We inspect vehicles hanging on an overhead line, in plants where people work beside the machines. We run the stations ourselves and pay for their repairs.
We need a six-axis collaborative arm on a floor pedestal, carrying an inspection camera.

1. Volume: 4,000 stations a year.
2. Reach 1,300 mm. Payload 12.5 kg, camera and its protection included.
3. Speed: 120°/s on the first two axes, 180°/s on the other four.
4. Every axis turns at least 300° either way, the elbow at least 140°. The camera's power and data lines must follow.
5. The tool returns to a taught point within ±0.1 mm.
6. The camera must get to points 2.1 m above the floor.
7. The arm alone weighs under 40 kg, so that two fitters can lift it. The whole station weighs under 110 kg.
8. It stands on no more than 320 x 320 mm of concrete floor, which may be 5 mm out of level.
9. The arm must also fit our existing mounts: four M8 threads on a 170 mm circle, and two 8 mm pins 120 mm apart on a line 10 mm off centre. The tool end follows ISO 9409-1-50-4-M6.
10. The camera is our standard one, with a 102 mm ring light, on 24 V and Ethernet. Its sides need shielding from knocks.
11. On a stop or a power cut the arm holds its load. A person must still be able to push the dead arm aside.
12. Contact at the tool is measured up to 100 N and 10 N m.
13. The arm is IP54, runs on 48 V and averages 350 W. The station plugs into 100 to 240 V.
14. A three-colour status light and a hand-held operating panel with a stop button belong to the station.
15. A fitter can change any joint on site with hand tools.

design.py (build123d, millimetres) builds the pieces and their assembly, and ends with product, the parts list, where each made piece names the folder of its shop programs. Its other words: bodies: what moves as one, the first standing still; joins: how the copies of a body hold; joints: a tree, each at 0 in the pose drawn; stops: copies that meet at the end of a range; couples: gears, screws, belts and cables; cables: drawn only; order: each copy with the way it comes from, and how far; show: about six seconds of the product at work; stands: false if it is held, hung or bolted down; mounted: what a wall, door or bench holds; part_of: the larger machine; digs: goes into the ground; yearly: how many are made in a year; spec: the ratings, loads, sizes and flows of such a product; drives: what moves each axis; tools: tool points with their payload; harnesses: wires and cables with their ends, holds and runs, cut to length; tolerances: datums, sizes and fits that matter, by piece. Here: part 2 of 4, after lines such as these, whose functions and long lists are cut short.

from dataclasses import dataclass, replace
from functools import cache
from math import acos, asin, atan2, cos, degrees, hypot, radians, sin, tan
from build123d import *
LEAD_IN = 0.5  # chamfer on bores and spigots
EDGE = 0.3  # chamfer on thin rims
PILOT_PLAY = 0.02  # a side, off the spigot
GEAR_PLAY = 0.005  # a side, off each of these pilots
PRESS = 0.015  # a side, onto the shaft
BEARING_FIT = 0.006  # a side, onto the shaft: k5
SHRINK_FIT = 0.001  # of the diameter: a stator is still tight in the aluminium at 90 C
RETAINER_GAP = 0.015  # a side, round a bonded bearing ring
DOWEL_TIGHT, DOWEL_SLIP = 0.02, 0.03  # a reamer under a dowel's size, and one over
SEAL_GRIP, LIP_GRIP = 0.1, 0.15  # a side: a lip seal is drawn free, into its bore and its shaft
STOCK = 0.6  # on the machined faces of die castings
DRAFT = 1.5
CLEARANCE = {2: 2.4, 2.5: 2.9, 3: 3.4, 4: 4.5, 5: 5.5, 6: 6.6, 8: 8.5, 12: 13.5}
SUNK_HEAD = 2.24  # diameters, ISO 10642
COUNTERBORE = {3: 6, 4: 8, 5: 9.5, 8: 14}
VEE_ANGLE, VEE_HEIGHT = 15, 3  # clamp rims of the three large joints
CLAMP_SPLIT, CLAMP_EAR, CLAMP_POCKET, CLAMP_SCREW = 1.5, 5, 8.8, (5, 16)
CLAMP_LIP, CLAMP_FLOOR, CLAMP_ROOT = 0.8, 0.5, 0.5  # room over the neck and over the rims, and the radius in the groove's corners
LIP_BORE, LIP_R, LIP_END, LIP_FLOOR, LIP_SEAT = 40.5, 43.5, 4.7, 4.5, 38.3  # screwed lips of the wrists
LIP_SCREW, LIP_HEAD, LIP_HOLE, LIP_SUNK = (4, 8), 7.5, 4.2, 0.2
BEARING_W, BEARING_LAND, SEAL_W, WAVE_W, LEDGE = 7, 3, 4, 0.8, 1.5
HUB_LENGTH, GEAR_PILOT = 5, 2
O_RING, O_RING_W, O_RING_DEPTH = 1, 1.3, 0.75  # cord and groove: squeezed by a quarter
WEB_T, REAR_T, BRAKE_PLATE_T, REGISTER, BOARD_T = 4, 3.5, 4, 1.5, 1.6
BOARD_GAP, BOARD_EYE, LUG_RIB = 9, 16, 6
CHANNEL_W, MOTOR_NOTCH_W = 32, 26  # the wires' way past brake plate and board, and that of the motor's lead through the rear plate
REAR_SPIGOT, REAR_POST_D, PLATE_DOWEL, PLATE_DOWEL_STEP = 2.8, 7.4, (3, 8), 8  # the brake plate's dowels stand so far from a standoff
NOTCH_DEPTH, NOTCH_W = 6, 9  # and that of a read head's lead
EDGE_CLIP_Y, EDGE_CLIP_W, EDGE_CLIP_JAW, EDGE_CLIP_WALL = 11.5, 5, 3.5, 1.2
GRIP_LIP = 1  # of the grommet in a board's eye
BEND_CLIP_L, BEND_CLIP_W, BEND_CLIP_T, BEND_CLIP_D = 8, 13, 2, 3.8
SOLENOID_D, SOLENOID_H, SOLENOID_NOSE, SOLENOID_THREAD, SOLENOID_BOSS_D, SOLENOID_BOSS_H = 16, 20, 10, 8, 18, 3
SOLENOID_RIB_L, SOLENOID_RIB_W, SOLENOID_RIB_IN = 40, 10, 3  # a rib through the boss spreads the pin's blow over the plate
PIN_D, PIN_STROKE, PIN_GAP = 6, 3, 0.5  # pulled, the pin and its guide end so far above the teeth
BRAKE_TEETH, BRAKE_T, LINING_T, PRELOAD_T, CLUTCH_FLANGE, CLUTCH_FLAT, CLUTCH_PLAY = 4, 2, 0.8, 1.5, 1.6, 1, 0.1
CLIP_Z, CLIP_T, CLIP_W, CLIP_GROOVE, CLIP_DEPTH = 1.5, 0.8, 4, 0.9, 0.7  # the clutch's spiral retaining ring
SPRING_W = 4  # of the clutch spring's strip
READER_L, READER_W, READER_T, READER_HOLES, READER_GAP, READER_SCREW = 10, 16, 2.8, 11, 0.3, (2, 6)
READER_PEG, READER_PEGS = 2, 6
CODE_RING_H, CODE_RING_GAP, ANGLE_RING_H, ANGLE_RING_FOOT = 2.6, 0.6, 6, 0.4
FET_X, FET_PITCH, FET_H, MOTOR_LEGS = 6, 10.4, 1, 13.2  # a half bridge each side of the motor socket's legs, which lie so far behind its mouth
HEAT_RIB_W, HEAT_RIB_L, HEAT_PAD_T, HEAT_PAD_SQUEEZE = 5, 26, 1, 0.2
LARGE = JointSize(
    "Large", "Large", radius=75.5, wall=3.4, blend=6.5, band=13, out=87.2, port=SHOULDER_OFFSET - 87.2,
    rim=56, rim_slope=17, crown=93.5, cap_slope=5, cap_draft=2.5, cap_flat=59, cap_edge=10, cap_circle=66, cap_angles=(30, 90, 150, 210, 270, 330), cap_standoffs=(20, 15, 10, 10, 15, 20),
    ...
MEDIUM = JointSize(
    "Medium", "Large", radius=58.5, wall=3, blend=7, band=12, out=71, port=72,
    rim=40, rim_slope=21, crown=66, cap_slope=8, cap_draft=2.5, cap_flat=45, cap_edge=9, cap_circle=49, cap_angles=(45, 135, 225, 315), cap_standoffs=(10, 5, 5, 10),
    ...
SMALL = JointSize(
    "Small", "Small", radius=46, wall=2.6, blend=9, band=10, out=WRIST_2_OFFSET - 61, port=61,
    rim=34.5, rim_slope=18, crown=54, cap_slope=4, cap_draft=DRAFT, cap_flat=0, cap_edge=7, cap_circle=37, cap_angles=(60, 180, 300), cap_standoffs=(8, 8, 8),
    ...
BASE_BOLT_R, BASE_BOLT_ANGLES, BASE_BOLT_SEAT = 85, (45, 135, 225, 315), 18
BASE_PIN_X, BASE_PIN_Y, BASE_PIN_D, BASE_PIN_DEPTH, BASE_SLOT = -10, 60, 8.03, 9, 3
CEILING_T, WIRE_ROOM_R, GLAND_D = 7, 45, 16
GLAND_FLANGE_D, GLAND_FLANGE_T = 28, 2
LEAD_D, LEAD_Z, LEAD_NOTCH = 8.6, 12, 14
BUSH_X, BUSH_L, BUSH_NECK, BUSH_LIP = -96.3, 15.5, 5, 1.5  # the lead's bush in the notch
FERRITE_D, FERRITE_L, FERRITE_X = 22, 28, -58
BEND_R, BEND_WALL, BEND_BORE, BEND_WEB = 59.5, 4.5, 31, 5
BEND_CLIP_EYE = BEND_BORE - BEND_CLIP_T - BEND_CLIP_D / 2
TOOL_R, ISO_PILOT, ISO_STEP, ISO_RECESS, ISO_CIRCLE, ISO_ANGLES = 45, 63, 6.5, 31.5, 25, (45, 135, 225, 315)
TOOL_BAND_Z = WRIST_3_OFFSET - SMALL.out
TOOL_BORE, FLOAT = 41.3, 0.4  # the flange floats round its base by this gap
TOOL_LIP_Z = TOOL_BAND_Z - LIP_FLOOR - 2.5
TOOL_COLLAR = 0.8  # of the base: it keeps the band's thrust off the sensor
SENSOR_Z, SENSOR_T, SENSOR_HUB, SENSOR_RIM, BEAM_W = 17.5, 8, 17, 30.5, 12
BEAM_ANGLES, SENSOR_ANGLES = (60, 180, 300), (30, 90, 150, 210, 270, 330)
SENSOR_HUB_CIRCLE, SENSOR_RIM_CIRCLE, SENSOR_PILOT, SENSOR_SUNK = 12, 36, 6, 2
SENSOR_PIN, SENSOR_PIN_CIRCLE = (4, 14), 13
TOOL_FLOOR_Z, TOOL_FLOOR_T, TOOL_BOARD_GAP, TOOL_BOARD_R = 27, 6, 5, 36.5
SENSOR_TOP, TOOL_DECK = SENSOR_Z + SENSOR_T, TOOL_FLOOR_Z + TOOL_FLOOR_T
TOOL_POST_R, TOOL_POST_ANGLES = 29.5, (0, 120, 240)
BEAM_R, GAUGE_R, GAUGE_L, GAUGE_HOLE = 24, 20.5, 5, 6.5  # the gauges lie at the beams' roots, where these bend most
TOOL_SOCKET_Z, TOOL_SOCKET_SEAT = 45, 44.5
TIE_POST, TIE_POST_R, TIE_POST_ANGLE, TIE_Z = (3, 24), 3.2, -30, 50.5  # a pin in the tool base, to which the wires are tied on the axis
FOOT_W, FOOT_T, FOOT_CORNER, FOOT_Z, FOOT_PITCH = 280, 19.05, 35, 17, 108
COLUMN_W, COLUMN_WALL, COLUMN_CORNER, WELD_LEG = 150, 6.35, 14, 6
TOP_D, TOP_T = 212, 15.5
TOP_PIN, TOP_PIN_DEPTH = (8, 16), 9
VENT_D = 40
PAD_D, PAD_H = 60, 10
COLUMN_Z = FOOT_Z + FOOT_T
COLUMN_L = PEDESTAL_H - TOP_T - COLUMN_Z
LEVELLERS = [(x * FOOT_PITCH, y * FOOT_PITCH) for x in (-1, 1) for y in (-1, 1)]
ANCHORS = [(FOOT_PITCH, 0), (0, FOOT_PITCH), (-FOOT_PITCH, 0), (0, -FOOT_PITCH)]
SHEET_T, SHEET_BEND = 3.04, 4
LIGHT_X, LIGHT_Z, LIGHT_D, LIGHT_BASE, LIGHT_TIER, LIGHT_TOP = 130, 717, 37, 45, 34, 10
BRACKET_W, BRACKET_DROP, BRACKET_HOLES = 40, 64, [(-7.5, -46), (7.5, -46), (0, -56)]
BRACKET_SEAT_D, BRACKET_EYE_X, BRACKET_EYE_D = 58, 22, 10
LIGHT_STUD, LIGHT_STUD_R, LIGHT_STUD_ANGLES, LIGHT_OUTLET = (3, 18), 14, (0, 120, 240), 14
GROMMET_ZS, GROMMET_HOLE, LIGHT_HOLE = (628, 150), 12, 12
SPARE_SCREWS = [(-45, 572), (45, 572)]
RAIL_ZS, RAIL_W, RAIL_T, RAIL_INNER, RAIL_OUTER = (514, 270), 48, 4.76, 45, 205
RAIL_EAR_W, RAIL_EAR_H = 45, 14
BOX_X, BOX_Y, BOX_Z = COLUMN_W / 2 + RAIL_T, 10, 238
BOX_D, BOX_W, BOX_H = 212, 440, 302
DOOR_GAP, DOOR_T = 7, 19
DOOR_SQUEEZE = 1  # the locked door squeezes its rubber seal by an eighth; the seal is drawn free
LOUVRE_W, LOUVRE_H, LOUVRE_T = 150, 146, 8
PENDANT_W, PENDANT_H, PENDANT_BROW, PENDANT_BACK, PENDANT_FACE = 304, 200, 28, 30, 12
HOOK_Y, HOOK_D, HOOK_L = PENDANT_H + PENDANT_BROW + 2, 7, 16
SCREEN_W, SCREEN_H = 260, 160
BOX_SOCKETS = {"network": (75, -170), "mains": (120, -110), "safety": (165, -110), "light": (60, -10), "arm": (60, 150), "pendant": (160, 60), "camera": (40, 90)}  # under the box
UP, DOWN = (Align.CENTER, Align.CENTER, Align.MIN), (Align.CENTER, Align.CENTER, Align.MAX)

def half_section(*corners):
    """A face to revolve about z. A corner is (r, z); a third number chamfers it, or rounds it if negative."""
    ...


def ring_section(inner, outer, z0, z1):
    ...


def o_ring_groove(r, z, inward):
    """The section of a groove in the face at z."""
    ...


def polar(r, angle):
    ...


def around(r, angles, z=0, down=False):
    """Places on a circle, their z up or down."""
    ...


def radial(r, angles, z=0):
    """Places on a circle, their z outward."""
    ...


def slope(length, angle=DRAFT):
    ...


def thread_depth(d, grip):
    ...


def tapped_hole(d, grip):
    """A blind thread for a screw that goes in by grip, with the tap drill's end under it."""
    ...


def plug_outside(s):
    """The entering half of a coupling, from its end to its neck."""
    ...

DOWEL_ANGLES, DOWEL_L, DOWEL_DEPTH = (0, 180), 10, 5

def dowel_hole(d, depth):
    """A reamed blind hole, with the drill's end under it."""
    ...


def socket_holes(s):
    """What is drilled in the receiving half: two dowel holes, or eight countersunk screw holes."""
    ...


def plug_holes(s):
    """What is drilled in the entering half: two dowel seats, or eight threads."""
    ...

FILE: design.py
# ================================================================ made pieces inside a joint
def make_clamp_half(s):
    """Two of these and two screws wedge the rims of a large coupling together."""
    half, inner, floor = s.band / 2 - 0.5, s.neck_r + CLAMP_LIP, s.vee_r + CLAMP_FLOOR
    wide, narrow = s.vee_root - slope(CLAMP_LIP, VEE_ANGLE), s.vee_tip - slope(CLAMP_FLOOR, VEE_ANGLE)
    d, length = CLAMP_SCREW
    with BuildPart() as clamp:
        revolve(half_section((inner, -half), (s.seat_r, -half, EDGE), (s.seat_r, half, EDGE), (inner, half),
                             (inner, wide), (floor, narrow, -CLAMP_ROOT), (floor, -narrow, -CLAMP_ROOT), (inner, -wide)))
        split(bisect_by=Plane.YZ.offset(CLAMP_SPLIT / 2), keep=Keep.TOP)
        with Locations(Pos(CLAMP_SPLIT / 2 + CLAMP_EAR, s.clamp_y) * Rot(0, 90, 0)):
            Cylinder(CLAMP_POCKET / 2, 45, align=UP, mode=Mode.SUBTRACT)
            Box(CLAMP_POCKET, 10, 45, align=(Align.CENTER, Align.MIN, Align.MIN), mode=Mode.SUBTRACT)
            Cylinder(CLEARANCE[d] / 2, CLAMP_EAR, align=DOWN, mode=Mode.SUBTRACT)
        add(Pos(CLAMP_SPLIT / 2, -s.clamp_y) * Rot(0, -90, 0) * tapped_hole(d, length - CLAMP_EAR - CLAMP_SPLIT), mode=Mode.SUBTRACT)
    return clamp.part


def make_output_flange(s):
    """Centred on the rigid ring and bolted to it; carries the wire tube, the inner lip seal and the entering half of the coupling."""
    plug = [(c[0], c[1] - s.out, *c[2:]) for c in plug_outside(s)]
    rim, bore, hub, seal = s.ring_z + GEAR_PILOT, s.tube_d / 2 - 1.5, s.tube_d / 2 + 3.5, s.nose_seal[1] / 2
    middle = [(s.ring_circle - 6.5, s.tube_z, -2), (s.ring_circle - 6.5, s.face_z, LEAD_IN)] if s.skirt else [(hub, s.tube_z, LEAD_IN), (hub, plug[0][1], -1)]
    d, seat = s.ring_screw[0], s.ring_z - s.flange_floor
    with BuildPart() as flange:
        revolve(half_section(
            (bore, s.tube_z, -2), *middle, *plug, (plug[-1][0], rim, EDGE), (s.ring_pilot, rim, EDGE), (s.ring_pilot, s.ring_z), (seal, s.ring_z, LEAD_IN),
            (seal, s.ring_z - SEAL_W), (s.tube_end / 2, s.ring_z - SEAL_W, EDGE), (s.tube_end / 2, s.tube_z + 2.5), (bore, s.tube_z + 2.5)))
        with Locations(*around(s.ring_circle, s.ring_angles, seat)):
            Cylinder(COUNTERBORE[d] / 2, seat - s.face_z + 2, align=DOWN, mode=Mode.SUBTRACT)
            Cylinder(CLEARANCE[d] / 2, s.flange_floor, align=UP, mode=Mode.SUBTRACT)
        add(Pos(0, 0, -s.out) * plug_holes(s), mode=Mode.SUBTRACT)
    return flange.part


TUBE_SEAT = 12


def make_wire_tube(s):
    """Shields the wires from the motor shaft, and brings the output's angle back to its encoder; that end runs in the brake plate's bearing."""
    low, high, bore, r, end = s.tube_z + 2.5, s.deck_z + ANGLE_RING_FOOT + ANGLE_RING_H, s.tube_d / 2 - 1.5, s.tube_d / 2, s.tube_end / 2 + 0.022
    glued = s.tube_end / 2 - RETAINER_GAP
    with BuildPart() as tube:
        revolve(half_section((bore, low, EDGE), (end, low, EDGE), (end, low + TUBE_SEAT), (r, low + TUBE_SEAT),
                             (r, s.plate_z), (glued, s.plate_z), (glued, high, EDGE), (bore, high, -0.6)))
    return tube.part


def shaft_seats(s):
    """The ground radii: for the two seals, the front bearing, the rotor, and the rear bearing with the brake hub."""
    return s.nose_seal[0] / 2, s.front_seal[0] / 2, s.front[1] / 2 + BEARING_FIT, s.rotor_bore / 2 + PRESS, s.rear[1] / 2 + BEARING_FIT


def make_motor_shaft(s):
    """Hollow shaft: seal nose, collar for the wave generator, seal land, and seats of bearings, rotor and brake hub."""
    d, length = s.cam_screw
    low, high, bore = s.ring_z - SEAL_W + 0.5, s.code_z + CODE_RING_H, s.tube_d / 2 + 0.5
    nose, land, front, rotor, rear = shaft_seats(s)
    collar, collar_z, stack_top = s.cam_circle + d + 1, s.cam_z + length / 2 + d + 2, s.stack_z + s.stack
    shoulder = s.front[1] / 2 + 1.5
    step = [(land, s.front_z - 0.5, EDGE), (shoulder, s.front_z - 0.5)] if land > shoulder else []
    with BuildPart() as shaft:
        revolve(half_section(
            (bore, low, EDGE), (nose, low, LEAD_IN), (nose, s.cam_z, -LEAD_IN), (collar, s.cam_z, EDGE), (collar, collar_z, 1), (land, collar_z, -0.8), *step,
            (shoulder, s.front_z, 0.2), (front, s.front_z), (front, s.stack_z, 0.2), (rotor, s.stack_z), (rotor, stack_top, EDGE),
            (rear + 1.5, stack_top), (rear + 1.5, s.hub_z - BEARING_W), (rear, s.hub_z - BEARING_W), (rear, high, LEAD_IN), (bore, high, EDGE)))
        with Locations(*around(s.cam_circle, s.cam_angles, s.cam_z, down=True)):
            add(tapped_hole(d, length / 2), mode=Mode.SUBTRACT)
    return shaft.part


@cache
def rear_plate_casting(s):
    """A disc with the stator bore's spigot, the rear bearing's boss, posts and ribs, and a notch for the wires."""
    under, top, foot, end = s.rear_z - STOCK, s.hub_z, s.hub_z - BEARING_W - WAVE_W - LEDGE, s.rear_z - REAR_SPIGOT
    eye, boss, spigot, height = s.rear[2] / 2 - 3, s.rear[2] / 2 + 2.5, s.stator_d / 2, s.post_z + STOCK - s.hub_z
    with BuildPart() as plate:
        revolve(half_section(
            (eye, foot), (boss, foot, -0.8), (boss + 0.4, under, -0.8), (spigot - 2.7, under), (spigot - 2.5, end), (spigot + 0.4, end),
            (spigot + STOCK, under), (s.plate_r, under), (s.plate_r - 0.2, top), (eye + 0.6, top)))
        with Locations(*around(s.cap_circle, s.cap_angles[1:-1], top)):
            Cone(REAR_POST_D / 2, REAR_POST_D / 2 - slope(height), height, align=UP)
        with BuildSketch(Plane.XY.offset(top)):  # the two beside the solenoid are oblong: each has a dowel too, and takes the brake's blow
            for angles in zip((s.cap_angles[0], s.cap_angles[-1]), s.deck_dowels):
                first, second = (Vector(polar(s.cap_circle, angle)) for angle in angles)
                SlotCenterPoint((first + second) / 2, second, REAR_POST_D)
        extrude(amount=height, taper=DRAFT)
        if s.clamped:
            with BuildSketch(Plane.XY.offset(top)):
                with Locations(*around((s.cap_circle + s.brake_r + 10) / 2, s.cap_angles)):
                    SlotCenterToCenter(s.cap_circle - s.brake_r - 10, 3)
            extrude(amount=6, taper=3)
        with BuildSketch(Plane.XY.offset(under)) as notch:
            with Locations((s.coil_r + 27, 0)):
                RectangleRounded(60, MOTOR_NOTCH_W, 3)
        extrude(amount=5, taper=-3, mode=Mode.SUBTRACT)
        extrude(notch.sketch, amount=-3, taper=-3, mode=Mode.SUBTRACT)
    return plate.part


def rear_spigot(s):
    r, end = s.stator_d / 2 - GEAR_PLAY, s.rear_z - REAR_SPIGOT
    return [(r - 1 - EDGE, end - 1), (r, end + EDGE), (r, s.rear_z), (s.plate_r + 1, s.rear_z)]


def rear_seat(s):
    r, floor = s.rear[2] / 2, s.hub_z - BEARING_W - WAVE_W
    return [(r + 1 + LEAD_IN, s.hub_z + 1), (r, s.hub_z - LEAD_IN), (r, floor), (r - 4, floor)]


STUD = 8  # of the standoffs under the board
POST_DOWEL_DEPTH = 5.5


def make_rear_plate(s):
    spigot, seat = rear_spigot(s), rear_seat(s)
    with BuildPart() as plate:
        add(rear_plate_casting(s))
        split(bisect_by=Plane.XY.offset(s.post_z), keep=Keep.BOTTOM)
        with Locations((0, 0, s.post_z)):  # bored in line with the bearing's seat, the posts centre the brake plate
            Cylinder(s.register_r, REGISTER + 0.5, align=DOWN, mode=Mode.SUBTRACT)
        revolve([half_section(*spigot, (spigot[-1][0], spigot[0][1])), half_section(*seat, (seat[-1][0], seat[0][1]))], mode=Mode.SUBTRACT)
        with Locations(*around(s.post_circle, s.post_angles, s.hub_z)):
            Hole(CLEARANCE[s.post_screw[0]] / 2)
        with Locations(*around(s.cap_circle, s.cap_angles, s.post_z)):
            add(tapped_hole(3, STUD - 2), mode=Mode.SUBTRACT)
        with Locations(*around(s.post_circle, s.rear_dowels, s.hub_z)):
            Hole((PLATE_DOWEL[0] + DOWEL_SLIP) / 2)
        with Locations(*around(s.cap_circle, s.deck_dowels, s.post_z)):
            add(dowel_hole(PLATE_DOWEL[0] - DOWEL_TIGHT, POST_DOWEL_DEPTH), mode=Mode.SUBTRACT)
    return plate.part


def flat_top(s):
    """The hub's flats run on past the preload ring, which follows the linings' wear; z from the bearing."""
    return s.brake_z - s.hub_z - 0.1


def make_brake_hub(s):
    """Flanged core of the slipping clutch; it also clamps the rear bearing and carries the motor's code ring. z from the bearing."""
    bore, seat, r = s.rear[1] / 2 - 0.02, s.code_bore / 2 - PILOT_PLAY, s.hub_r
    flange, ledge, top = s.clutch_z - s.hub_z, s.code_z - s.hub_z, s.code_z + CODE_RING_H - s.hub_z
    with BuildPart() as hub:
        revolve(half_section((bore, 0, EDGE), (bore + 1.7, 0), (bore + 1.7, 0.5), (r, 0.5, EDGE), (r, flange), (s.lining_r, flange), (s.lining_r, flange + CLUTCH_FLANGE, EDGE),
                             (r, flange + CLUTCH_FLANGE), (r, ledge), (seat, ledge), (seat, top, EDGE), (bore, top, EDGE)))
        revolve(ring_section(r - CLIP_DEPTH, r, CLIP_Z, CLIP_Z + CLIP_GROOVE), mode=Mode.SUBTRACT)
        with Locations(*around(r, (90, 270))):
            Box(2 * CLUTCH_FLAT, r, flat_top(s), align=UP, mode=Mode.SUBTRACT)
    return hub.part


TOOTH_L, TOOTH_W = 5, 6


def make_brake_ring(s):
    """Gripped between the clutch's two linings; the solenoid's pin drops between its teeth."""
    with BuildPart() as ring:
        with BuildSketch() as star:
            Circle(s.brake_r)
            with PolarLocations(s.brake_r, BRAKE_TEETH):
                Rectangle(2 * TOOTH_L, TOOTH_W)
            fillet(star.vertices(), 1)
            Circle(s.hub_r + CLUTCH_PLAY, mode=Mode.SUBTRACT)
        extrude(amount=BRAKE_T)
    return ring.part


def make_preload_ring(s):
    """Slides on the hub's flats, and passes the spring's force to the linings."""
    with BuildPart() as ring:
        with BuildSketch() as bore:
            Circle(s.hub_r + CLUTCH_PLAY)
            Rectangle(2 * s.lining_r, 2 * (s.hub_r - CLUTCH_FLAT + CLUTCH_PLAY), mode=Mode.INTERSECT)
        Cylinder(s.lining_r, PRELOAD_T, align=UP)
        extrude(bore.sketch, amount=PRELOAD_T, mode=Mode.SUBTRACT)
    return ring.part


def reader_places(s):
    """The motor's read head hangs under the brake plate; the output's stands on it."""
    return [*around(s.code_r + READER_GAP + READER_L / 2, [s.reader_angle], s.plate_z, down=True),
            *around(s.angle_r + READER_GAP + READER_L / 2, [-s.reader_angle], s.deck_z)]


READER_SCREW_PLACES = [Pos(0, side * READER_HOLES / 2) for side in (-1, 1)]
READER_PEG_PLACES = [Pos(side * READER_PEGS / 2, 0) for side in (-1, 1)]


def reader_holes(s, spots):
    """Where the screws or pegs of both heads meet the brake plate's top."""
    return [Pos((at * spot).position.X, (at * spot).position.Y, s.deck_z) for at in reader_places(s) for spot in spots]


def heat_ribs(s):
    """The tops of the ribs under the bridge's two rows of transistors; a wrist's 4 A need none."""
    x, y = s.motor_socket
    return [Pos(x - MOTOR_LEGS + side * FET_X, y - 0.6, s.board_z - FET_H - HEAT_PAD_T + HEAT_PAD_SQUEEZE) for side in (-1, 1) if s.clamped]


@cache
def brake_plate_casting(s):
    """A disc with a spigot, an eye, notches for the wires, the solenoid's boss and rib, and the heat ribs."""
    eye, spigot, parting = s.steady[2] / 2 - STOCK, s.register_r + STOCK, s.post_z - STOCK
    with BuildPart() as plate:
        revolve(half_section((eye - 0.1, s.plate_z), (spigot - 0.2, s.plate_z), (spigot, parting), (s.plate_r, parting), (s.plate_r - 0.2, s.deck_z), (eye + 0.3, s.deck_z)))
        with BuildSketch(Plane.XY.offset(parting)) as notches:
            with Locations((s.channel_x + 20, 0)):
                RectangleRounded(40, CHANNEL_W, 2)
            with Locations(*around(s.plate_r, [s.reader_angle])):
                RectangleRounded(2 * NOTCH_DEPTH, NOTCH_W, 2)
        extrude(amount=BRAKE_PLATE_T, taper=-3, mode=Mode.SUBTRACT)
        extrude(notches.sketch, amount=-REGISTER, taper=-3, mode=Mode.SUBTRACT)
        with BuildSketch(Pos(s.pin_x, 0, parting)) as boss:
            Circle(SOLENOID_BOSS_D / 2)
        extrude(amount=s.solenoid_z - parting, taper=3)
        extrude(boss.sketch, amount=s.plate_z - parting, taper=3)
        with BuildSketch(Pos(s.pin_x - SOLENOID_RIB_IN, 0, s.deck_z)):
            SlotOverall(SOLENOID_RIB_L, SOLENOID_RIB_W, rotation=90)
        extrude(amount=SOLENOID_BOSS_H, taper=3)
        for top in heat_ribs(s):
            with BuildSketch(top):
                RectangleRounded(HEAT_RIB_W, HEAT_RIB_L, 1.5)
            extrude(amount=s.deck_z - top.position.Z, taper=-3)
    return plate.part


def brake_plate_section(s):
    """What is turned in one chucking: the spigot with its shoulder, and the bearing's bore."""
    r, bore = s.register_r - PILOT_PLAY, s.steady[2] / 2
    return half_section((bore, s.plate_z, EDGE), (r, s.plate_z, EDGE), (r, s.post_z), (s.plate_r + 3, s.post_z), (s.plate_r + 3, s.board_z), (bore, s.board_z))


def make_brake_plate(s):
    """Carries the wire tube's bearing, the solenoid and both read heads, and takes the bridge's heat to the housing."""
    with BuildPart() as plate:
        add(brake_plate_casting(s))
        revolve(brake_plate_section(s), mode=Mode.INTERSECT)
        with Locations((s.pin_x, 0, s.solenoid_z)):
            Hole(SOLENOID_NOSE / 2)
        for spots, d in ((around(s.cap_circle, s.deck_dowels, s.deck_z), PLATE_DOWEL[0] + DOWEL_SLIP), (around(s.cap_circle, s.cap_angles, s.deck_z), CLEARANCE[3]),
                         (reader_holes(s, READER_SCREW_PLACES), READER_SCREW[0]), (reader_holes(s, READER_PEG_PLACES), READER_PEG + DOWEL_SLIP)):
            with Locations(*spots):
                Cylinder(d / 2, BRAKE_PLATE_T, align=DOWN, mode=Mode.SUBTRACT)
    return plate.part


def make_drive_board(s):
    with BuildPart() as board:
        with BuildSketch() as outline:
            Circle(s.plate_r)
            with Locations((s.channel_x + 20, 0)):
                Rectangle(40, CHANNEL_W, mode=Mode.SUBTRACT)
            with Locations(*around(s.plate_r, (s.reader_angle, -s.reader_angle))):
                Rectangle(2 * NOTCH_DEPTH, NOTCH_W, mode=Mode.SUBTRACT)
            fillet([v for v in outline.vertices() if abs(v.Y) > 1], 1)
            with Locations((s.pin_x + 5 * (not s.clamped), 0)):
                SlotOverall(SOLENOID_D + 2 + 10 * (not s.clamped), SOLENOID_D + 2, mode=Mode.SUBTRACT)
            Circle(BOARD_EYE / 2, mode=Mode.SUBTRACT)
            with Locations(*pegs(drive_sockets(s))):
                Circle(PEG_D / 2, mode=Mode.SUBTRACT)
            with Locations(*around(s.cap_circle, s.cap_angles)):
                Circle(1.6, mode=Mode.SUBTRACT)
        extrude(amount=BOARD_T)
    return board.part


PEG_D, PEG_BACK = 3, 4.58  # of a Micro-Fit header, behind its mouth
PEG_SIDES = {"Micro-Fit 2x3": (0,), "Micro-Fit 2x4": (-2.35, 2.35)}
WRIST_RAIL = "WRIST_48V"  # behind the fuse on the elbow's board


def pegs(sockets):
    return [Vector(mouth) - polar(PEG_BACK, facing) + polar(side, facing + 90) for kind, mouth, facing, _ in sockets.values() for side in PEG_SIDES.get(kind, ())]


def link_nets(s, rail="+48V"):
    return [rail] * s.link[0] + ["BUS_A"] + ["GND"] * s.link[0] + ["BUS_B"]


def link_socket(s, mouth, facing=0, rail="+48V"):
    return f"Micro-Fit 2x{len(link_nets(s)) // 2}", mouth, facing, link_nets(s, rail)


def drive_sockets(s):
    """J1 to J6 of a drive board: kind, middle of the mouth, the way that it faces, nets."""
    reader = s.plate_r - 13.5
    tube = link_socket(SMALL, (s.socket_x, 0), rail=WRIST_RAIL) if s is MEDIUM else link_socket(s, (s.socket_x, 0))
    return {"port": link_socket(s, (0, s.socket_y)), "tube": tube,
            "motor": ("MR30" if s.clamped else "JST VH 3", s.motor_socket, 0, ["U", "V", "W"]),
            "speed": ("JST GH 6", polar(reader, s.reader_angle), s.reader_angle, ["+3V3", "GND", "ENC_A", "ENC_B", "ENC_Z", "ENC_OK"]),
            "angle": ("JST GH 6", polar(reader, -s.reader_angle), -s.reader_angle, ["+3V3", "GND", "ABS_SCK", "ABS_MISO", "ABS_MOSI", "ABS_CS"]),
            "brake": ("JST GH 2", (s.pin_x - 12, BOARD_EYE / 2 + 3.5), 0, ["VIN", "COIL"])}


# ================================================================ inside the tool flange
TOOL_SOCKETS = {"port": link_socket(SMALL, polar(21.5, 150), -30), "tool": ("JST GH 8", (15, 4), 0, ["AI0", "AI1", "DI0", "DI1", "+24V", "DO0", "DO1", "GND"]),
                **{f"gauge {k}": ("JST SH 4", polar(17, angle + 30), angle + 30, ["+3V0", f"A{k}", f"B{k}", "GND"]) for k, angle in enumerate(BEAM_ANGLES, 1)}}


def make_sensor_body():
    """Hub and rim, joined by three beams that carry the strain gauges."""
    with BuildPart() as body:
        with BuildSketch() as windows:
            Circle(SENSOR_RIM)
            Circle(SENSOR_HUB, mode=Mode.SUBTRACT)
            with Locations(*around(BEAM_R, BEAM_ANGLES)):
                Rectangle(20, BEAM_W, mode=Mode.SUBTRACT)
            fillet([v for v in windows.vertices() if abs(v.Y) > 1], 3.5)
        revolve(half_section((SENSOR_PILOT, 0, EDGE), (TOOL_BORE - PILOT_PLAY, 0, LEAD_IN), (TOOL_BORE - PILOT_PLAY, SENSOR_T, EDGE), (SENSOR_PILOT, SENSOR_T, LEAD_IN)))
        extrude(windows.sketch, amount=SENSOR_T, mode=Mode.SUBTRACT)
        with Locations(*around(SENSOR_RIM_CIRCLE, SENSOR_ANGLES, SENSOR_T)):
            CounterBoreHole(CLEARANCE[4] / 2, COUNTERBORE[4] / 2, SENSOR_SUNK)
        with Locations(*around(SENSOR_HUB_CIRCLE, SENSOR_ANGLES)):
            Hole(2)
        with Locations(*around(SENSOR_PIN_CIRCLE, DOWEL_ANGLES)):
            Hole((SENSOR_PIN[0] - DOWEL_TIGHT) / 2)
    return body.part


def make_tool_base():
    """Couples wrist 3 to the sensor's hub, and houses the tool board."""
    hub, floor, pilot, r, collar = SENSOR_TOP, TOOL_DECK, SENSOR_PILOT - PILOT_PLAY, TOOL_BORE - FLOAT, TOOL_BAND_Z - SMALL.band / 2
    with BuildPart() as base:
        revolve(half_section(
            (0, hub - 2), (pilot, hub - 2, LEAD_IN), (pilot, hub), (SENSOR_HUB, hub), (SENSOR_HUB, TOOL_FLOOR_Z, -1.2), (r, TOOL_FLOOR_Z, LEAD_IN),
            (r, TOOL_LIP_Z), (LIP_R, TOOL_LIP_Z, LEAD_IN), (LIP_R, collar - TOOL_COLLAR), (TOOL_R, collar - TOOL_COLLAR), (TOOL_R, collar), (LIP_R, collar),
            (LIP_R, TOOL_BAND_Z + LIP_END, EDGE), (LIP_BORE, TOOL_BAND_Z + LIP_END, LEAD_IN),
            (LIP_BORE, TOOL_BAND_Z - LIP_FLOOR), (r - 3, TOOL_BAND_Z - LIP_FLOOR), (r - 3, floor, -1), (0, floor)))
        add(Pos(0, 0, TOOL_BAND_Z) * socket_holes(SMALL), mode=Mode.SUBTRACT)
        for circle, angles, d in ((SENSOR_HUB_CIRCLE, SENSOR_ANGLES, CLEARANCE[4]), (SENSOR_PIN_CIRCLE, DOWEL_ANGLES, SENSOR_PIN[0] + DOWEL_SLIP),
                                  (BEAM_R, BEAM_ANGLES, GAUGE_HOLE), (TOOL_POST_R, TOOL_POST_ANGLES, 3)):
            with Locations(*around(circle, angles, floor)):
                Hole(d / 2)
        with Locations(*around(TIE_POST_R, [TIE_POST_ANGLE], floor)):
            add(dowel_hole(TIE_POST[0] - DOWEL_TIGHT, DOWEL_DEPTH), mode=Mode.SUBTRACT)
        with Locations(*radial(r, [0], TOOL_SOCKET_Z)):
            Hole(5, 8)
    return base.part


def make_tool_board():
    with BuildPart() as board:
        with BuildSketch():
            Circle(TOOL_BOARD_R)
            with Locations(*pegs(TOOL_SOCKETS)):
                Circle(PEG_D / 2, mode=Mode.SUBTRACT)
            with Locations(*around(BEAM_R, BEAM_ANGLES)):
                Circle(3.5, mode=Mode.SUBTRACT)
            with Locations(polar(TIE_POST_R, TIE_POST_ANGLE)):
                Circle(TIE_POST[0] / 2 + 0.5, mode=Mode.SUBTRACT)
            with Locations(*around(TOOL_POST_R, TOOL_POST_ANGLES)):
                Circle(1.6, mode=Mode.SUBTRACT)
        extrude(amount=BOARD_T)
    return board.part


# ================================================================ bought units of a joint
FLEX_WALL = 0.6


def make_flexspline(s):
    """Hat type: a thin toothed tube under a brim. Teeth."""
    r = s.spline_r - 0.2
    with BuildPart() as spline:
        revolve(half_section((r - FLEX_WALL, s.cam_z - s.ring_t), (r, s.cam_z - s.ring_t), (r, s.brim_z + 0.5, -0.8), (s.race_split + 0.3, s.brim_z + 0.5),
                             (s.race_split + 0.3, s.brim_z), (s.race_r - GEAR_PLAY, s.brim_z), (s.race_r - GEAR_PLAY, s.web_z, LEAD_IN), (s.race_split, s.web_z),
                             (s.race_split, s.brim_z + 0.5 + FLEX_WALL), (r - FLEX_WALL, s.brim_z + 0.5 + FLEX_WALL, -1.4)))
        revolve(o_ring_groove(s.brim_seal, s.web_z, -1), mode=Mode.SUBTRACT)
        with Locations(*around(s.gear_circle, s.gear_angles, s.web_z)):
            Hole(CLEARANCE[s.gear_screw[0]] / 2)
    return spline.part


def make_rigid_ring(s):
    """A ground pilot on each face: one enters the output bearing, the other the output flange."""
    pilot, step = s.ring_pilot - GEAR_PLAY, GEAR_PILOT + 0.2
    with BuildPart() as ring:
        revolve(half_section((s.spline_r, s.ring_z, EDGE), (pilot, s.ring_z, EDGE), (pilot, s.ring_z + step), (s.ring_r, s.ring_z + step),
                             (s.ring_r, s.race_z - step), (pilot, s.race_z - step), (pilot, s.race_z, EDGE), (s.spline_r, s.race_z, EDGE)))
        revolve([o_ring_groove(s.ring_seal, s.ring_z, 1), o_ring_groove(s.ring_seal, s.race_z, -1)], mode=Mode.SUBTRACT)
        with Locations(*around(s.ring_circle, s.ring_angles, s.race_z)):
            Hole(CLEARANCE[s.ring_screw[0]] / 2)
    return ring.part

def make_wave_generator(s):
    """Its bore is a push fit on the shaft's ground nose."""
    d, length = s.cam_screw
    r, bore, low, web, dish = s.spline_r - 0.25 - FLEX_WALL, s.nose_seal[0] / 2, s.cam_z - s.ring_t, s.cam_z - length / 2, s.cam_circle + d + 0.5
    with BuildPart() as cam:
        revolve(half_section((bore, web), (dish, web), (dish, low), (0.8 * r, low), (0.8 * r, low + 1), (r - 1, low + 1), (r - 1, low), (r, low, EDGE),
                             (r, s.cam_z, EDGE), (r - 1, s.cam_z), (r - 1, s.cam_z - 1), (0.8 * r, s.cam_z - 1), (0.8 * r, s.cam_z), (bore, s.cam_z, LEAD_IN)))
        with Locations(*around(s.cam_circle, s.cam_angles, s.cam_z)):
            Hole(CLEARANCE[d] / 2)
    return cam.part


def make_output_bearing_outer(s):
    r, low, mid, roller = s.race_split + 0.05, s.brim_z - s.race_t, s.brim_z - s.race_t / 2, s.race_t / 7
    with BuildPart() as ring:
        revolve(half_section((r, low), (s.race_r - GEAR_PLAY, low, EDGE), (s.race_r - GEAR_PLAY, s.brim_z, LEAD_IN), (r, s.brim_z),
                             (r, mid + roller), (r + roller, mid), (r, mid - roller)))
        revolve(o_ring_groove(s.brim_seal, s.brim_z, -1), mode=Mode.SUBTRACT)
        with Locations(*around(s.gear_circle, s.gear_angles, s.brim_z)):
            Hole(CLEARANCE[s.gear_screw[0]] / 2)
    return ring.part


def ring_thread(s):
    return thread_depth(s.ring_screw[0], s.ring_screw[1] - s.flange_floor - s.ring_t)


def make_output_bearing_inner(s):
    """With the row of crossed rollers as a ridge, and a lip, ground with the raceway, that centres the rigid ring."""
    r, bore, lip, top, mid, roller = s.race_split, s.spline_r + 0.5, s.race_z - GEAR_PILOT, s.brim_z - 1, s.brim_z - s.race_t / 2, s.race_t / 7
    with BuildPart() as ring:
        revolve(half_section((bore, s.race_z, EDGE), (s.ring_pilot, s.race_z), (s.ring_pilot, lip, EDGE), (r, lip, EDGE),
                             (r, mid - roller), (r + roller, mid), (r, mid + roller), (r, top), (bore, top, LEAD_IN)))
        with Locations(*around(s.ring_circle, s.ring_angles, s.race_z)):
            Cylinder(s.ring_screw[0] / 2, ring_thread(s), align=UP, mode=Mode.SUBTRACT)
    return ring.part


def make_stator(s):
    """Laminated stack with the end turns of its twelve coils."""
    bore, r, seat = s.rotor_d / 2 + 0.5, s.stator_d / 2, s.stator_d / 2 * (1 + SHRINK_FIT)
    with BuildPart() as stator:
        revolve(half_section((bore, 0), (seat, 0, LEAD_IN), (seat, s.stack), (bore, s.stack)))
        with BuildSketch(Plane.XY.offset(-s.coil)):
            with PolarLocations((bore + r - 1) / 2, 12):
                RectangleRounded(r - bore - 3.6, 0.48 * bore, 1.5)
        extrude(amount=s.stack + 2 * s.coil)
    return stator.part


def make_rotor(s):
    """Steel yoke under ten magnets."""
    with BuildPart() as rotor:
        revolve(half_section((s.rotor_bore / 2, 0, 0.25), (s.rotor_d / 2, 0), (s.rotor_d / 2, s.stack), (s.rotor_bore / 2, s.stack)))
        with PolarLocations(s.rotor_d / 2, 10):
            Box(5, 1.2, s.stack, align=UP, mode=Mode.SUBTRACT)
    return rotor.part


def ball_row(bore, outside):
    """Radius of the inner ring's land, and the depth of its groove."""
    return bore / 2 + 0.16 * (outside - bore), (outside - bore) / 15


def make_bearing_inner(bore, outside, width=BEARING_W):
    (r, row), mid, edge = ball_row(bore, outside), width / 2, (outside - bore) / 40
    with BuildPart() as ring:
        revolve(half_section((bore / 2, 0, edge), (r, 0), (r, mid - row), (r - row, mid), (r, mid + row), (r, width), (bore / 2, width, edge)))
    return ring.part


def make_bearing_outer(bore, outside, width=BEARING_W):
    """With its shields, and the row of balls as a ridge."""
    (inner, row), r, mid, edge = ball_row(bore, outside), outside / 2, width / 2, (outside - bore) / 40
    shield, land = inner + 0.05, r - (outside - bore) / 8
    with BuildPart() as ring:
        revolve(half_section((shield, 0.3), (land, 0.3), (land, 0), (r, 0, edge), (r, width, edge), (land, width), (land, width - 0.3),
                             (shield, width - 0.3), (shield, mid + row), (shield - row, mid), (shield, mid - row)))
    return ring.part


def make_o_ring(r):
    with BuildPart() as ring:
        Torus(r, O_RING / 2)
    return ring.part


def make_lip_seal(bore, outside):
    r, lip = outside / 2 + SEAL_GRIP, bore / 2 - LIP_GRIP
    with BuildPart() as seal:
        revolve(half_section((lip + 0.4, 0), (r, 0, EDGE), (r, SEAL_W), (r - 1, SEAL_W), (r - 1, 1), (lip + 1.3, 1), (lip + 1, 3), (lip, 3), (lip, 2.2)))
    return seal.part


def make_washer(bore, outside, t):
    with BuildPart() as washer:
        revolve(ring_section(bore / 2, outside / 2, 0, t))
    return washer.part


def make_lining(s):
    return make_washer(2 * (s.hub_r + CLUTCH_PLAY), 2 * s.lining_r, LINING_T)


def make_clutch_spring(s):
    return make_washer(2 * s.hub_r + 0.5, 2 * (s.hub_r + SPRING_W) + 0.5, s.spring[0])


def make_retaining_ring(s):
    return make_washer(2 * (s.hub_r - CLIP_DEPTH), 2 * (s.hub_r - CLIP_DEPTH + CLIP_W), CLIP_T)


def make_motor_code_ring(s):
    with BuildPart() as ring:
        revolve(half_section((s.code_bore / 2, 0, 0.25), (s.code_r, 0), (s.code_r, CODE_RING_H), (s.code_bore / 2, CODE_RING_H)))
    return ring.part


def make_output_code_ring(s):
    """Two tracks on a steel hub, whose foot stands on the bearing's inner ring."""
    bore, top = s.tube_end / 2, ANGLE_RING_FOOT + ANGLE_RING_H
    with BuildPart() as ring:
        revolve(half_section((bore, 0, 0.25), (bore + 0.9, 0), (bore + 0.9, ANGLE_RING_FOOT), (s.angle_r, ANGLE_RING_FOOT), (s.angle_r, top), (bore, top)))
    return ring.part


PLUNGER_R, PLUNGER_Z, PLUNGER_L = 3.5, 4, 10
SOLENOID_REACH = LARGE.solenoid_z - LARGE.brake_z - BRAKE_T - PIN_GAP


def make_solenoid():
    """Coil and case, on a hardened, threaded nose that guides the pin right down to the teeth; the return spring is inside."""
    bore, room, r, nose = PIN_D / 2 + 0.04, PLUNGER_R + 0.04, SOLENOID_D / 2, SOLENOID_NOSE / 2
    with BuildPart() as case:
        revolve(half_section((bore, -SOLENOID_REACH), (nose - 0.5, -SOLENOID_REACH, EDGE), (nose - 0.5, -SOLENOID_THREAD), (nose, -SOLENOID_THREAD, EDGE),
                             (nose, 0), (r, 0), (r, SOLENOID_H, LEAD_IN), (0, SOLENOID_H),
                             (0, PLUNGER_Z + PLUNGER_L), (room, PLUNGER_Z + PLUNGER_L), (room, PLUNGER_Z - PIN_STROKE), (bore, PLUNGER_Z - PIN_STROKE)))
    return case.part


def make_brake_pin():
    tip = -SOLENOID_REACH
    with BuildPart() as pin:
        revolve(half_section((0, tip), (PIN_D / 2, tip, EDGE), (PIN_D / 2, PLUNGER_Z), (PLUNGER_R, PLUNGER_Z), (PLUNGER_R, PLUNGER_Z + PLUNGER_L), (0, PLUNGER_Z + PLUNGER_L)))
    return pin.part


def make_read_head(height):
    with BuildPart() as head:
        with BuildSketch():
            RectangleRounded(READER_L, READER_W, 1)
            with Locations(*READER_SCREW_PLACES):
                Circle(CLEARANCE[READER_SCREW[0]] / 2, mode=Mode.SUBTRACT)
        extrude(amount=READER_T)
        Box(READER_L, 6, height, align=UP)
        with Locations(*READER_PEG_PLACES):
            Cylinder(READER_PEG / 2, 2, align=DOWN)
    return head.part


def make_strain_gauge():
    with BuildPart() as gauge:
        Box(GAUGE_L, 6, 0.4, align=UP)
    return gauge.part


def make_heat_pad():
    with BuildPart() as pad:
        Box(HEAT_RIB_W, HEAT_RIB_L, HEAT_PAD_T, align=UP)
    return pad.part


def make_wire_grip(d):
    """A slit grommet that grips the bundle in a board's eye, so that the joint's twist stays off the plug."""
    r, lip, top = BOARD_EYE / 2, BOARD_EYE / 2 + GRIP_LIP, BOARD_T + GRIP_LIP
    with BuildPart() as grip:
        revolve(half_section((d / 2, -GRIP_LIP, LEAD_IN), (lip, -GRIP_LIP, 0.7), (lip, 0), (r, 0), (r, BOARD_T), (lip, BOARD_T), (lip, top, EDGE), (d / 2, top, LEAD_IN)))
    return grip.part


def make_bend_clip():
    """Stuck in the elbow bend's bore, about whose axis it is drawn; its hinged eye shuts round the sleeved bundle to the wrists."""
    with BuildPart() as clip:
        with BuildSketch():
            Circle(BEND_BORE)
            with Locations((BEND_BORE, 0)):
                Rectangle(2 * BEND_CLIP_T, BEND_CLIP_W, mode=Mode.INTERSECT)
            with Locations((BEND_CLIP_EYE, 0)):
                Circle(BEND_CLIP_D / 2 + 1)
                Circle(BEND_CLIP_D / 2, mode=Mode.SUBTRACT)
        extrude(amount=BEND_CLIP_L / 2, both=True)
    return clip.part


def make_edge_clip(d):
    """Pushed on the brake plate's edge; its hinged eye shuts round the bundle from the side port."""
    wall, height = EDGE_CLIP_WALL, BRAKE_PLATE_T + 2 * EDGE_CLIP_WALL
    with BuildPart() as clip:
        with Locations((2 * wall, 0)):
            Box(EDGE_CLIP_JAW + 2 * wall, EDGE_CLIP_W, height, align=(Align.MAX, Align.CENTER, Align.CENTER))
        with Locations((wall + d / 2, 0)):
            Cylinder(d / 2 + 1, height)
            Hole(d / 2)
        Box(EDGE_CLIP_JAW, EDGE_CLIP_W, BRAKE_PLATE_T, align=(Align.MAX, Align.CENTER, Align.CENTER), mode=Mode.SUBTRACT)
    return clip.part


# ================================================================ fasteners and fittings
KEY = {2: 1.5, 2.5: 2, 3: 2.5, 4: 3, 5: 4, 6: 5, 8: 6}
CAP_HEAD = {2: 3.8, 2.5: 4.5, 3: 5.5, 4: 7, 5: 8.5, 6: 10, 8: 13}
BUTTON_HEAD = {3: (5.7, 1.65, 2), 4: (7.6, 2.2, 2.5), 5: (9.5, 2.75, 3), 6: (10.5, 3.3, 4)}
HEXAGON = {6: (10, 4), 12: (18, 7.5), 16: (24, 10)}


def hexagon(across):
    with BuildSketch() as sketch:
        RegularPolygon(across / 2, 6, major_radius=False)
    return sketch.face()


def make_cap_screw(d, length):
    with BuildPart() as screw:
        revolve(half_section((0, -length), (d / 2, -length, 0.12 * d), (d / 2, 0), (CAP_HEAD[d] / 2, 0), (CAP_HEAD[d] / 2, d, 0.1 * d), (0, d)))
        extrude(Pos(0, 0, d) * hexagon(KEY[d]), amount=-0.55 * d, mode=Mode.SUBTRACT)
    return screw.part


def make_button_screw(d, length):
    across, high, key = BUTTON_HEAD[d]
    with BuildPart() as screw:
        revolve(half_section((0, -length), (d / 2, -length, 0.12 * d), (d / 2, 0), (across / 2, 0), (across / 2, 0.15 * high), (0.34 * across, high, -0.8 * high), (0, high)))
        extrude(Pos(0, 0, high) * hexagon(key), amount=-0.6 * high, mode=Mode.SUBTRACT)
    return screw.part


def make_wrist_screw():
    """Countersunk, with a small head and a T20 socket."""
    d, length = LIP_SCREW
    with BuildPart() as screw:
        revolve(half_section((0, -length), (d / 2, -length, 0.12 * d), (d / 2, (d - LIP_HEAD) / 2), (LIP_HEAD / 2, 0), (0, 0)))
        with BuildSketch():
            Circle(1.95)
            with PolarLocations(2.1, 6):
                Circle(0.7, mode=Mode.SUBTRACT)
        extrude(amount=-1.3, mode=Mode.SUBTRACT)
    return screw.part


def make_bolt(d, length):
    with BuildPart() as bolt:
        revolve(half_section((0, -length), (d / 2, -length, 0.6), (d / 2, 0), (0, 0)))
        extrude(hexagon(HEXAGON[d][0]), amount=HEXAGON[d][1])
    return bolt.part


def make_nut(d, across, high):
    with BuildPart() as nut:
        extrude(hexagon(across), amount=high)
        Hole(d / 2)
    return nut.part


def make_dowel(d, length):
    with BuildPart() as dowel:
        revolve(half_section((0, 0), (d / 2, 0, 0.4), (d / 2, length, 0.4), (0, length)))
    return dowel.part


STANDOFF_STUDS = {5: 4, 8: 6, BOARD_GAP: STUD, 10: 6, 15: 6, 20: 6}  # by the standoff's length


def standoff_depth(length):
    return min(7, length - 1)


def make_standoff(length):
    """M3, male and female."""
    with BuildPart() as post:
        extrude(hexagon(5), amount=length)
        Cylinder(1.5, STANDOFF_STUDS[length], align=DOWN)
        with Locations((0, 0, length)):
            Hole(1.5, standoff_depth(length))
    return post.part


def make_gland():
    with BuildPart() as gland:
        revolve(half_section((0, -8), (GLAND_D / 2, -8), (GLAND_D / 2, 5.5), (9, 5.5), (9, 20, -3), (0, 20)))
        extrude(Pos(0, 0, 6) * hexagon(19), amount=9)
        Cylinder(GLAND_FLANGE_D / 2, GLAND_FLANGE_T, align=UP)
        with Locations(*around(GLAND_FLANGE_D / 2 - 2.8, (0, 120, 240), GLAND_FLANGE_T)):  # screw heads
            Cone(2.3, 1.3, 1.5, align=UP)
        Hole(LEAD_D / 2)
    return gland.part


def make_lead_bush():
    """A slit rubber block with a neck, which lines the notch; its two lips straddle the base's rim. x runs inward along the lead."""
    with BuildPart() as bush:
        with BuildSketch(Pos(BUSH_L / 2, 0)):
            Rectangle(BUSH_L, LEAD_NOTCH)
            with GridLocations(BUSH_L - BUSH_LIP, 0, 2, 1):
                Rectangle(BUSH_LIP, LEAD_NOTCH + 2 * BUSH_LIP)
        extrude(amount=LEAD_Z + LEAD_NOTCH / 2)
        with Locations(Pos(0, 0, FERRITE_D / 2) * Rot(0, 90, 0)):
            Cylinder(LEAD_NOTCH / 2 - 1, BUSH_L + BUSH_NECK, align=UP)
            Hole(LEAD_D / 2 + 0.3)
    return bush.part


def make_ferrite():
    """A split core in a hinged case that snaps round the lead."""
    with BuildPart() as ferrite:
        with BuildSketch() as case:
            RegularPolygon(FERRITE_D / 2, 8, major_radius=False, rotation=22.5)
            fillet(case.vertices(), 8)
            Circle(LEAD_D / 2, mode=Mode.SUBTRACT)
        extrude(amount=FERRITE_L / 2, both=True)
        with Locations(*radial(FERRITE_D / 2, [90], 0)):  # the seam, and the windows of its latches
            Box(FERRITE_L, 0.6, 2, mode=Mode.SUBTRACT)
        with Locations(*[at for z in (-FERRITE_L / 4, FERRITE_L / 4) for at in radial(FERRITE_D / 2, (45, 135), z)]):
            Box(2, 4, 2, mode=Mode.SUBTRACT)
    return ferrite.part


def make_grommet():
    with BuildPart() as grommet:
        revolve(half_section((2.4, -COLUMN_WALL - 1.5), (7, -COLUMN_WALL - 1.5, 0.8), (7, -COLUMN_WALL), (GROMMET_HOLE / 2, -COLUMN_WALL),
                             (GROMMET_HOLE / 2, 0), (9, 0), (9, 3, -2), (2.4, 3)))
    return grommet.part


def make_tool_socket():
    """Eight-pin M8 panel connector."""
    with BuildPart() as socket:
        revolve(half_section((0, -6), (4, -6, LEAD_IN), (4, 9, EDGE), (2.9, 9), (2.9, 4), (0, 4)))
        extrude(hexagon(10), amount=3)
    return socket.part


# ================================================================ pedestal
def make_foot_plate():
    with BuildPart() as plate:
        with BuildSketch():
            RectangleRounded(FOOT_W, FOOT_W, FOOT_CORNER)
            Circle(VENT_D / 2, mode=Mode.SUBTRACT)
            with Locations(*LEVELLERS):
                Circle(8, mode=Mode.SUBTRACT)
            with Locations(*ANCHORS):
                Circle(CLEARANCE[12] / 2, mode=Mode.SUBTRACT)
        extrude(amount=FOOT_T)
    return plate.part


def column_threads():
    """(y, z above the floor, d) in the column's +x wall."""
    return ([(y, LIGHT_Z + z, 5) for y, z in BRACKET_HOLES] + [(y, z, 4) for y, z in SPARE_SCREWS]
            + [(side * RAIL_INNER, z, 6) for z in RAIL_ZS for side in (-1, 1)])


def make_column():
    with BuildPart() as column:
        with BuildSketch():
            RectangleRounded(COLUMN_W, COLUMN_W, COLUMN_CORNER)
            RectangleRounded(COLUMN_W - 2 * COLUMN_WALL, COLUMN_W - 2 * COLUMN_WALL, COLUMN_CORNER - COLUMN_WALL, mode=Mode.SUBTRACT)
        extrude(amount=COLUMN_L)
        with BuildSketch(Plane.YZ.offset(COLUMN_W / 2)):
            for y, z, d in column_threads() + [(0, z, GROMMET_HOLE) for z in GROMMET_ZS]:
                with Locations((y, z - COLUMN_Z)):
                    Circle(d / 2)
        extrude(amount=-COLUMN_WALL, mode=Mode.SUBTRACT)
    return column.part


def make_weld_bead():
    """The fillet round the column's foot."""
    with BuildPart() as bead:
        with BuildSketch():
            RectangleRounded(COLUMN_W + 2 * WELD_LEG, COLUMN_W + 2 * WELD_LEG, COLUMN_CORNER + WELD_LEG)
        extrude(amount=WELD_LEG, taper=43)
        with BuildSketch():
            RectangleRounded(COLUMN_W, COLUMN_W, COLUMN_CORNER)
        extrude(amount=WELD_LEG, mode=Mode.SUBTRACT)
    return bead.part


def make_top_plate():
    with BuildPart() as plate:
        with BuildSketch():
            Circle(TOP_D / 2)
            with Locations(*around(BASE_BOLT_R, BASE_BOLT_ANGLES)):
                Circle(4, mode=Mode.SUBTRACT)
        extrude(amount=TOP_T)
        with Locations((BASE_PIN_X, BASE_PIN_Y, TOP_T), (BASE_PIN_X, -BASE_PIN_Y, TOP_T)):
            Hole((TOP_PIN[0] - DOWEL_TIGHT) / 2, TOP_PIN_DEPTH + 0.5)
    return plate.part


def make_box_rail():
    """Screwed across the column; the control box is screwed to its ends. x across, y up."""
    with BuildPart() as rail:
        with BuildSketch():
            with Locations((BOX_Y, 0)):
                RectangleRounded(BOX_W, RAIL_W, 5)
                with Locations(*[(side * (BOX_W - RAIL_EAR_W) / 2, RAIL_EAR_H / 2) for side in (-1, 1)]):
                    RectangleRounded(RAIL_EAR_W, RAIL_W + RAIL_EAR_H, 5)
                with GridLocations(2 * RAIL_OUTER, 1, 2, 1):
                    Circle(CLEARANCE[6] / 2, mode=Mode.SUBTRACT)
        extrude(amount=RAIL_T)
        with Locations((RAIL_INNER, 0, RAIL_T), (-RAIL_INNER, 0, RAIL_T)):
            CounterSinkHole(CLEARANCE[6] / 2, SUNK_HEAD * 6 / 2, counter_sink_angle=90)
    return rail.part


def make_sunk_screw(d, length):
    with BuildPart() as screw:
        revolve(half_section((0, -length), (d / 2, -length, 0.12 * d), (d / 2, (1 - SUNK_HEAD) * d / 2), (SUNK_HEAD * d / 2, 0), (0, 0)))
        extrude(hexagon(2 * d / 3), amount=-0.4 * d, mode=Mode.SUBTRACT)
    return screw.part


def make_light_bracket():
    """x out from the column's face, z = 0 under the stack light."""
    reach = LIGHT_X - COLUMN_W / 2
    with BuildPart() as bracket:
        extrude(half_section((0, -BRACKET_DROP), (SHEET_T, -BRACKET_DROP), (SHEET_T, -SHEET_T, -SHEET_BEND), (reach, -SHEET_T), (reach, 0), (0, 0, -SHEET_BEND - SHEET_T)),
                amount=BRACKET_W / 2, both=True)
        with Locations((reach, 0, 0)):
            Cylinder(BRACKET_SEAT_D / 2, SHEET_T, align=DOWN)
            Hole(LIGHT_HOLE / 2)
            with Locations(*around(LIGHT_STUD_R, LIGHT_STUD_ANGLES)):
                Hole(CLEARANCE[LIGHT_STUD[0]] / 2)
        with Locations((BRACKET_EYE_X, 0, 0)):
            Hole(BRACKET_EYE_D / 2)
        with BuildSketch(Plane.YZ):
            with Locations(*BRACKET_HOLES):
                Circle(CLEARANCE[5] / 2)
        extrude(amount=SHEET_T, mode=Mode.SUBTRACT)
    return bracket.part


def make_levelling_pad():
    with BuildPart() as pad:
        revolve(half_section((0, 0), (PAD_D / 2, 0), (PAD_D / 2, PAD_H - 3, -2), (13, PAD_H), (8.1, PAD_H), (8.1, PAD_H - 4), (0, PAD_H - 4)))
    return pad.part


def make_light_base():
    with BuildPart() as base:
        revolve(half_section((0, -LIGHT_OUTLET), (3.5, -LIGHT_OUTLET, 0.6), (3.5, 0), (LIGHT_D / 2, 0, 1), (LIGHT_D / 2, LIGHT_BASE), (0, LIGHT_BASE)))
        with Locations(*around(LIGHT_STUD_R, LIGHT_STUD_ANGLES)):
            Cylinder(LIGHT_STUD[0] / 2, LIGHT_STUD[1], align=DOWN)
    return base.part


def make_light_tier(height, edge):
    with BuildPart() as tier:
        revolve(half_section((0, 0), (LIGHT_D / 2, 0), (LIGHT_D / 2, height, -edge), (0, height)))
    return tier.part


# ================================================================ control box: x from its back, z from its floor
BOX_THREADS, INSERT_L = [(side * RAIL_OUTER, z - BOX_Z) for z in RAIL_ZS for side in (-1, 1)], 10
HATCH_X, HATCH_Z = 90, 58
HATCH_SCREWS = [(HATCH_X + x, HATCH_Z + side * z) for x, z in ((-72, 34), (0, 45), (72, 34)) for side in (-1, 1)]


def make_cabinet():
    with BuildPart() as box:
        with BuildSketch(Plane.YZ):
            with Locations((0, BOX_H / 2)):
                RectangleRounded(BOX_W, BOX_H, 4)
        extrude(amount=BOX_D)
        with Locations((BOX_D, 0, BOX_H / 2)):  # the rim for the door's seal, and the room behind it
            Box(2 * DOOR_GAP, BOX_W - 24, BOX_H - 24)
            Box(2 * BOX_D - 24, BOX_W - 40, BOX_H - 40, mode=Mode.SUBTRACT)
        with BuildSketch(Plane.XZ.offset(BOX_W / 2)):  # seam and screw heads of the side hatch
            with Locations((HATCH_X, HATCH_Z)):
                Rectangle(130, 76)
                Rectangle(128, 74, mode=Mode.SUBTRACT)
        extrude(amount=-1, mode=Mode.SUBTRACT)
        with BuildSketch(Plane.XZ.offset(BOX_W / 2)):
            with Locations(*HATCH_SCREWS):
                Circle(4)
        extrude(amount=2, taper=35)
        with BuildSketch(Plane.XZ.offset(BOX_W / 2 + 2)):
            with Locations(*HATCH_SCREWS):
                add(hexagon(2.5))
        extrude(amount=-1.5, mode=Mode.SUBTRACT)
        with Locations(*BOX_SOCKETS.values()):
            Cylinder(13, 6, align=DOWN)
        with BuildSketch(Plane.YZ):
            with Locations(*BOX_THREADS):
                Circle(3)
        extrude(amount=INSERT_L, mode=Mode.SUBTRACT)
    return box.part


def make_box_carrier():
    """The covered 48 V supply, battery and control board, over two rows of plug-in terminals."""
    with BuildPart() as carrier:
        with Locations((12, 0, BOX_H - 100)):
            Box(150, BOX_W - 44, 156, align=(Align.MIN, Align.CENTER, Align.CENTER))
        with BuildSketch(Plane.YZ.offset(162)):
            with Locations((-95, BOX_H - 150)):
                with GridLocations(13, 20, 12, 2):
                    Rectangle(11, 18)
        extrude(amount=14)
    return carrier.part


def make_door():
    with BuildPart() as door:
        with Locations((-DOOR_T / 2, 0, BOX_H / 2)):
            Box(DOOR_T, BOX_W, BOX_H - 6)
        fillet(door.edges(), 2)
    return door.part


def make_door_seal():
    with BuildPart() as seal:
        with BuildSketch(Plane.YZ.offset(BOX_D)):
            with Locations((0, BOX_H / 2)):
                RectangleRounded(BOX_W - 14, BOX_H - 14, 5)
                Rectangle(BOX_W - 24, BOX_H - 24, mode=Mode.SUBTRACT)
        extrude(amount=DOOR_GAP + DOOR_SQUEEZE)
    return seal.part


def make_door_lock():
    """A quarter-turn lock for a double-bit key."""
    with BuildPart() as lock:
        revolve(half_section((0, 0), (15, 0), (15, 4, -2), (8, 4, LEAD_IN), (8, 1), (2.5, 1), (2.5, 3.5), (0, 3.5)))
        Box(2, 11, 3.5, align=UP)
    return lock.part


def make_pendant_hook():
    with BuildPart() as hook:
        revolve(half_section((0, 0), (HOOK_D / 2, 0), (HOOK_D / 2, HOOK_L), (5, HOOK_L), (5, HOOK_L + 3, -1.5), (0, HOOK_L + 3)))
    return hook.part


def make_box_handle():
    with BuildPart() as handle:
        extrude(half_section((-68, 0), (-54, 0), (-54, 32, -8), (54, 32, -8), (54, 0), (68, 0), (68, 44, -19), (-68, 44, -19)), amount=11, both=True)
        fillet([e for e in handle.edges() if abs(e.center().Y) > 10 and e.center().Z > 1], 4)
    return handle.part


def make_louvre():
    with BuildPart() as louvre:
        with BuildSketch():
            RectangleRounded(LOUVRE_W, LOUVRE_H, 6)
        extrude(amount=LOUVRE_T, taper=12)
        with BuildSketch(Plane.YZ):
            with Locations(*[(13.5 * k, LOUVRE_T) for k in range(-4, 5)]):
                Polygon((-5.5, 0), (3, -6.5), (5.5, -6.5), (5.5, 0), align=None)
        extrude(amount=LOUVRE_W / 2 - 17, both=True, mode=Mode.SUBTRACT)
        with BuildSketch(Plane.XY.offset(LOUVRE_T)):  # the seam round the filter's lid, and the notch to lift it by
            RectangleRounded(LOUVRE_W - 20, LOUVRE_H - 14, 3)
            RectangleRounded(LOUVRE_W - 22, LOUVRE_H - 16, 2, mode=Mode.SUBTRACT)
            with Locations((0, LOUVRE_H / 2)):
                Rectangle(40, 15)
        extrude(amount=-2, mode=Mode.SUBTRACT)
    return louvre.part


def make_rating_plate():
    with BuildPart() as plate:
        with BuildSketch():
            RectangleRounded(102, 62, 3)
        extrude(amount=1)
        with GridLocations(94, 54, 2, 2):
            Cylinder(2.5, 2, align=UP)
    return plate.part


def make_stop_collar():
    with BuildPart() as collar:
        revolve(half_section((0, 0), (20, 0), (20, 1), (16, 1), (16, 4, -1), (0, 4)))
    return collar.part


def make_stop_button():
    with BuildPart() as button:
        revolve(half_section((0, 0), (13.5, 0), (13.5, 10), (15, 11), (15, 18, -1.5), (11.5, 18), (11, 17.4), (0, 17.4)))
    return button.part


def make_power_button():
    with BuildPart() as button:
        revolve(half_section((0, 0), (12, 0), (12, 1, LEAD_IN), (9, 1), (8.5, 0.5), (8, 0.5), (8, 2, -1), (0, 2)))
    return button.part


def pendant_outline():
    """x across, y up from the lower edge."""
    w = PENDANT_W / 2
    with BuildSketch() as sketch:
        Polygon((-w, 0), (w, 0), (w, PENDANT_H), (0.5 * w, PENDANT_H + PENDANT_BROW), (-0.5 * w, PENDANT_H + PENDANT_BROW), (-w, PENDANT_H), align=None)
        fillet(sketch.vertices(), 18)
    return sketch.face()


def make_pendant_back():
    with BuildPart() as back:
        extrude(pendant_outline(), amount=PENDANT_BACK)
        fillet(back.faces().sort_by(Axis.Z)[0].edges(), 16)
        with Locations((0, HOOK_Y, HOOK_L)):  # the eye that it hangs by
            Cylinder(9, 4, align=DOWN)
            Cylinder(HOOK_D / 2, HOOK_L, align=DOWN, mode=Mode.SUBTRACT)
            Cylinder(5.5, 4, align=UP, mode=Mode.SUBTRACT)
    return back.part


def make_pendant_front():
    with BuildPart() as front:
        extrude(pendant_outline(), amount=PENDANT_FACE)
        fillet(front.faces().sort_by(Axis.Z)[-1].edges(), 7)
        with Locations((0, PENDANT_H / 2, PENDANT_FACE)):
            Box(SCREEN_W, SCREEN_H, 8, mode=Mode.SUBTRACT)
    return front.part


def make_screen():
    with BuildPart() as screen:
        Box(SCREEN_W, SCREEN_H, 2, align=UP)
    return screen.part
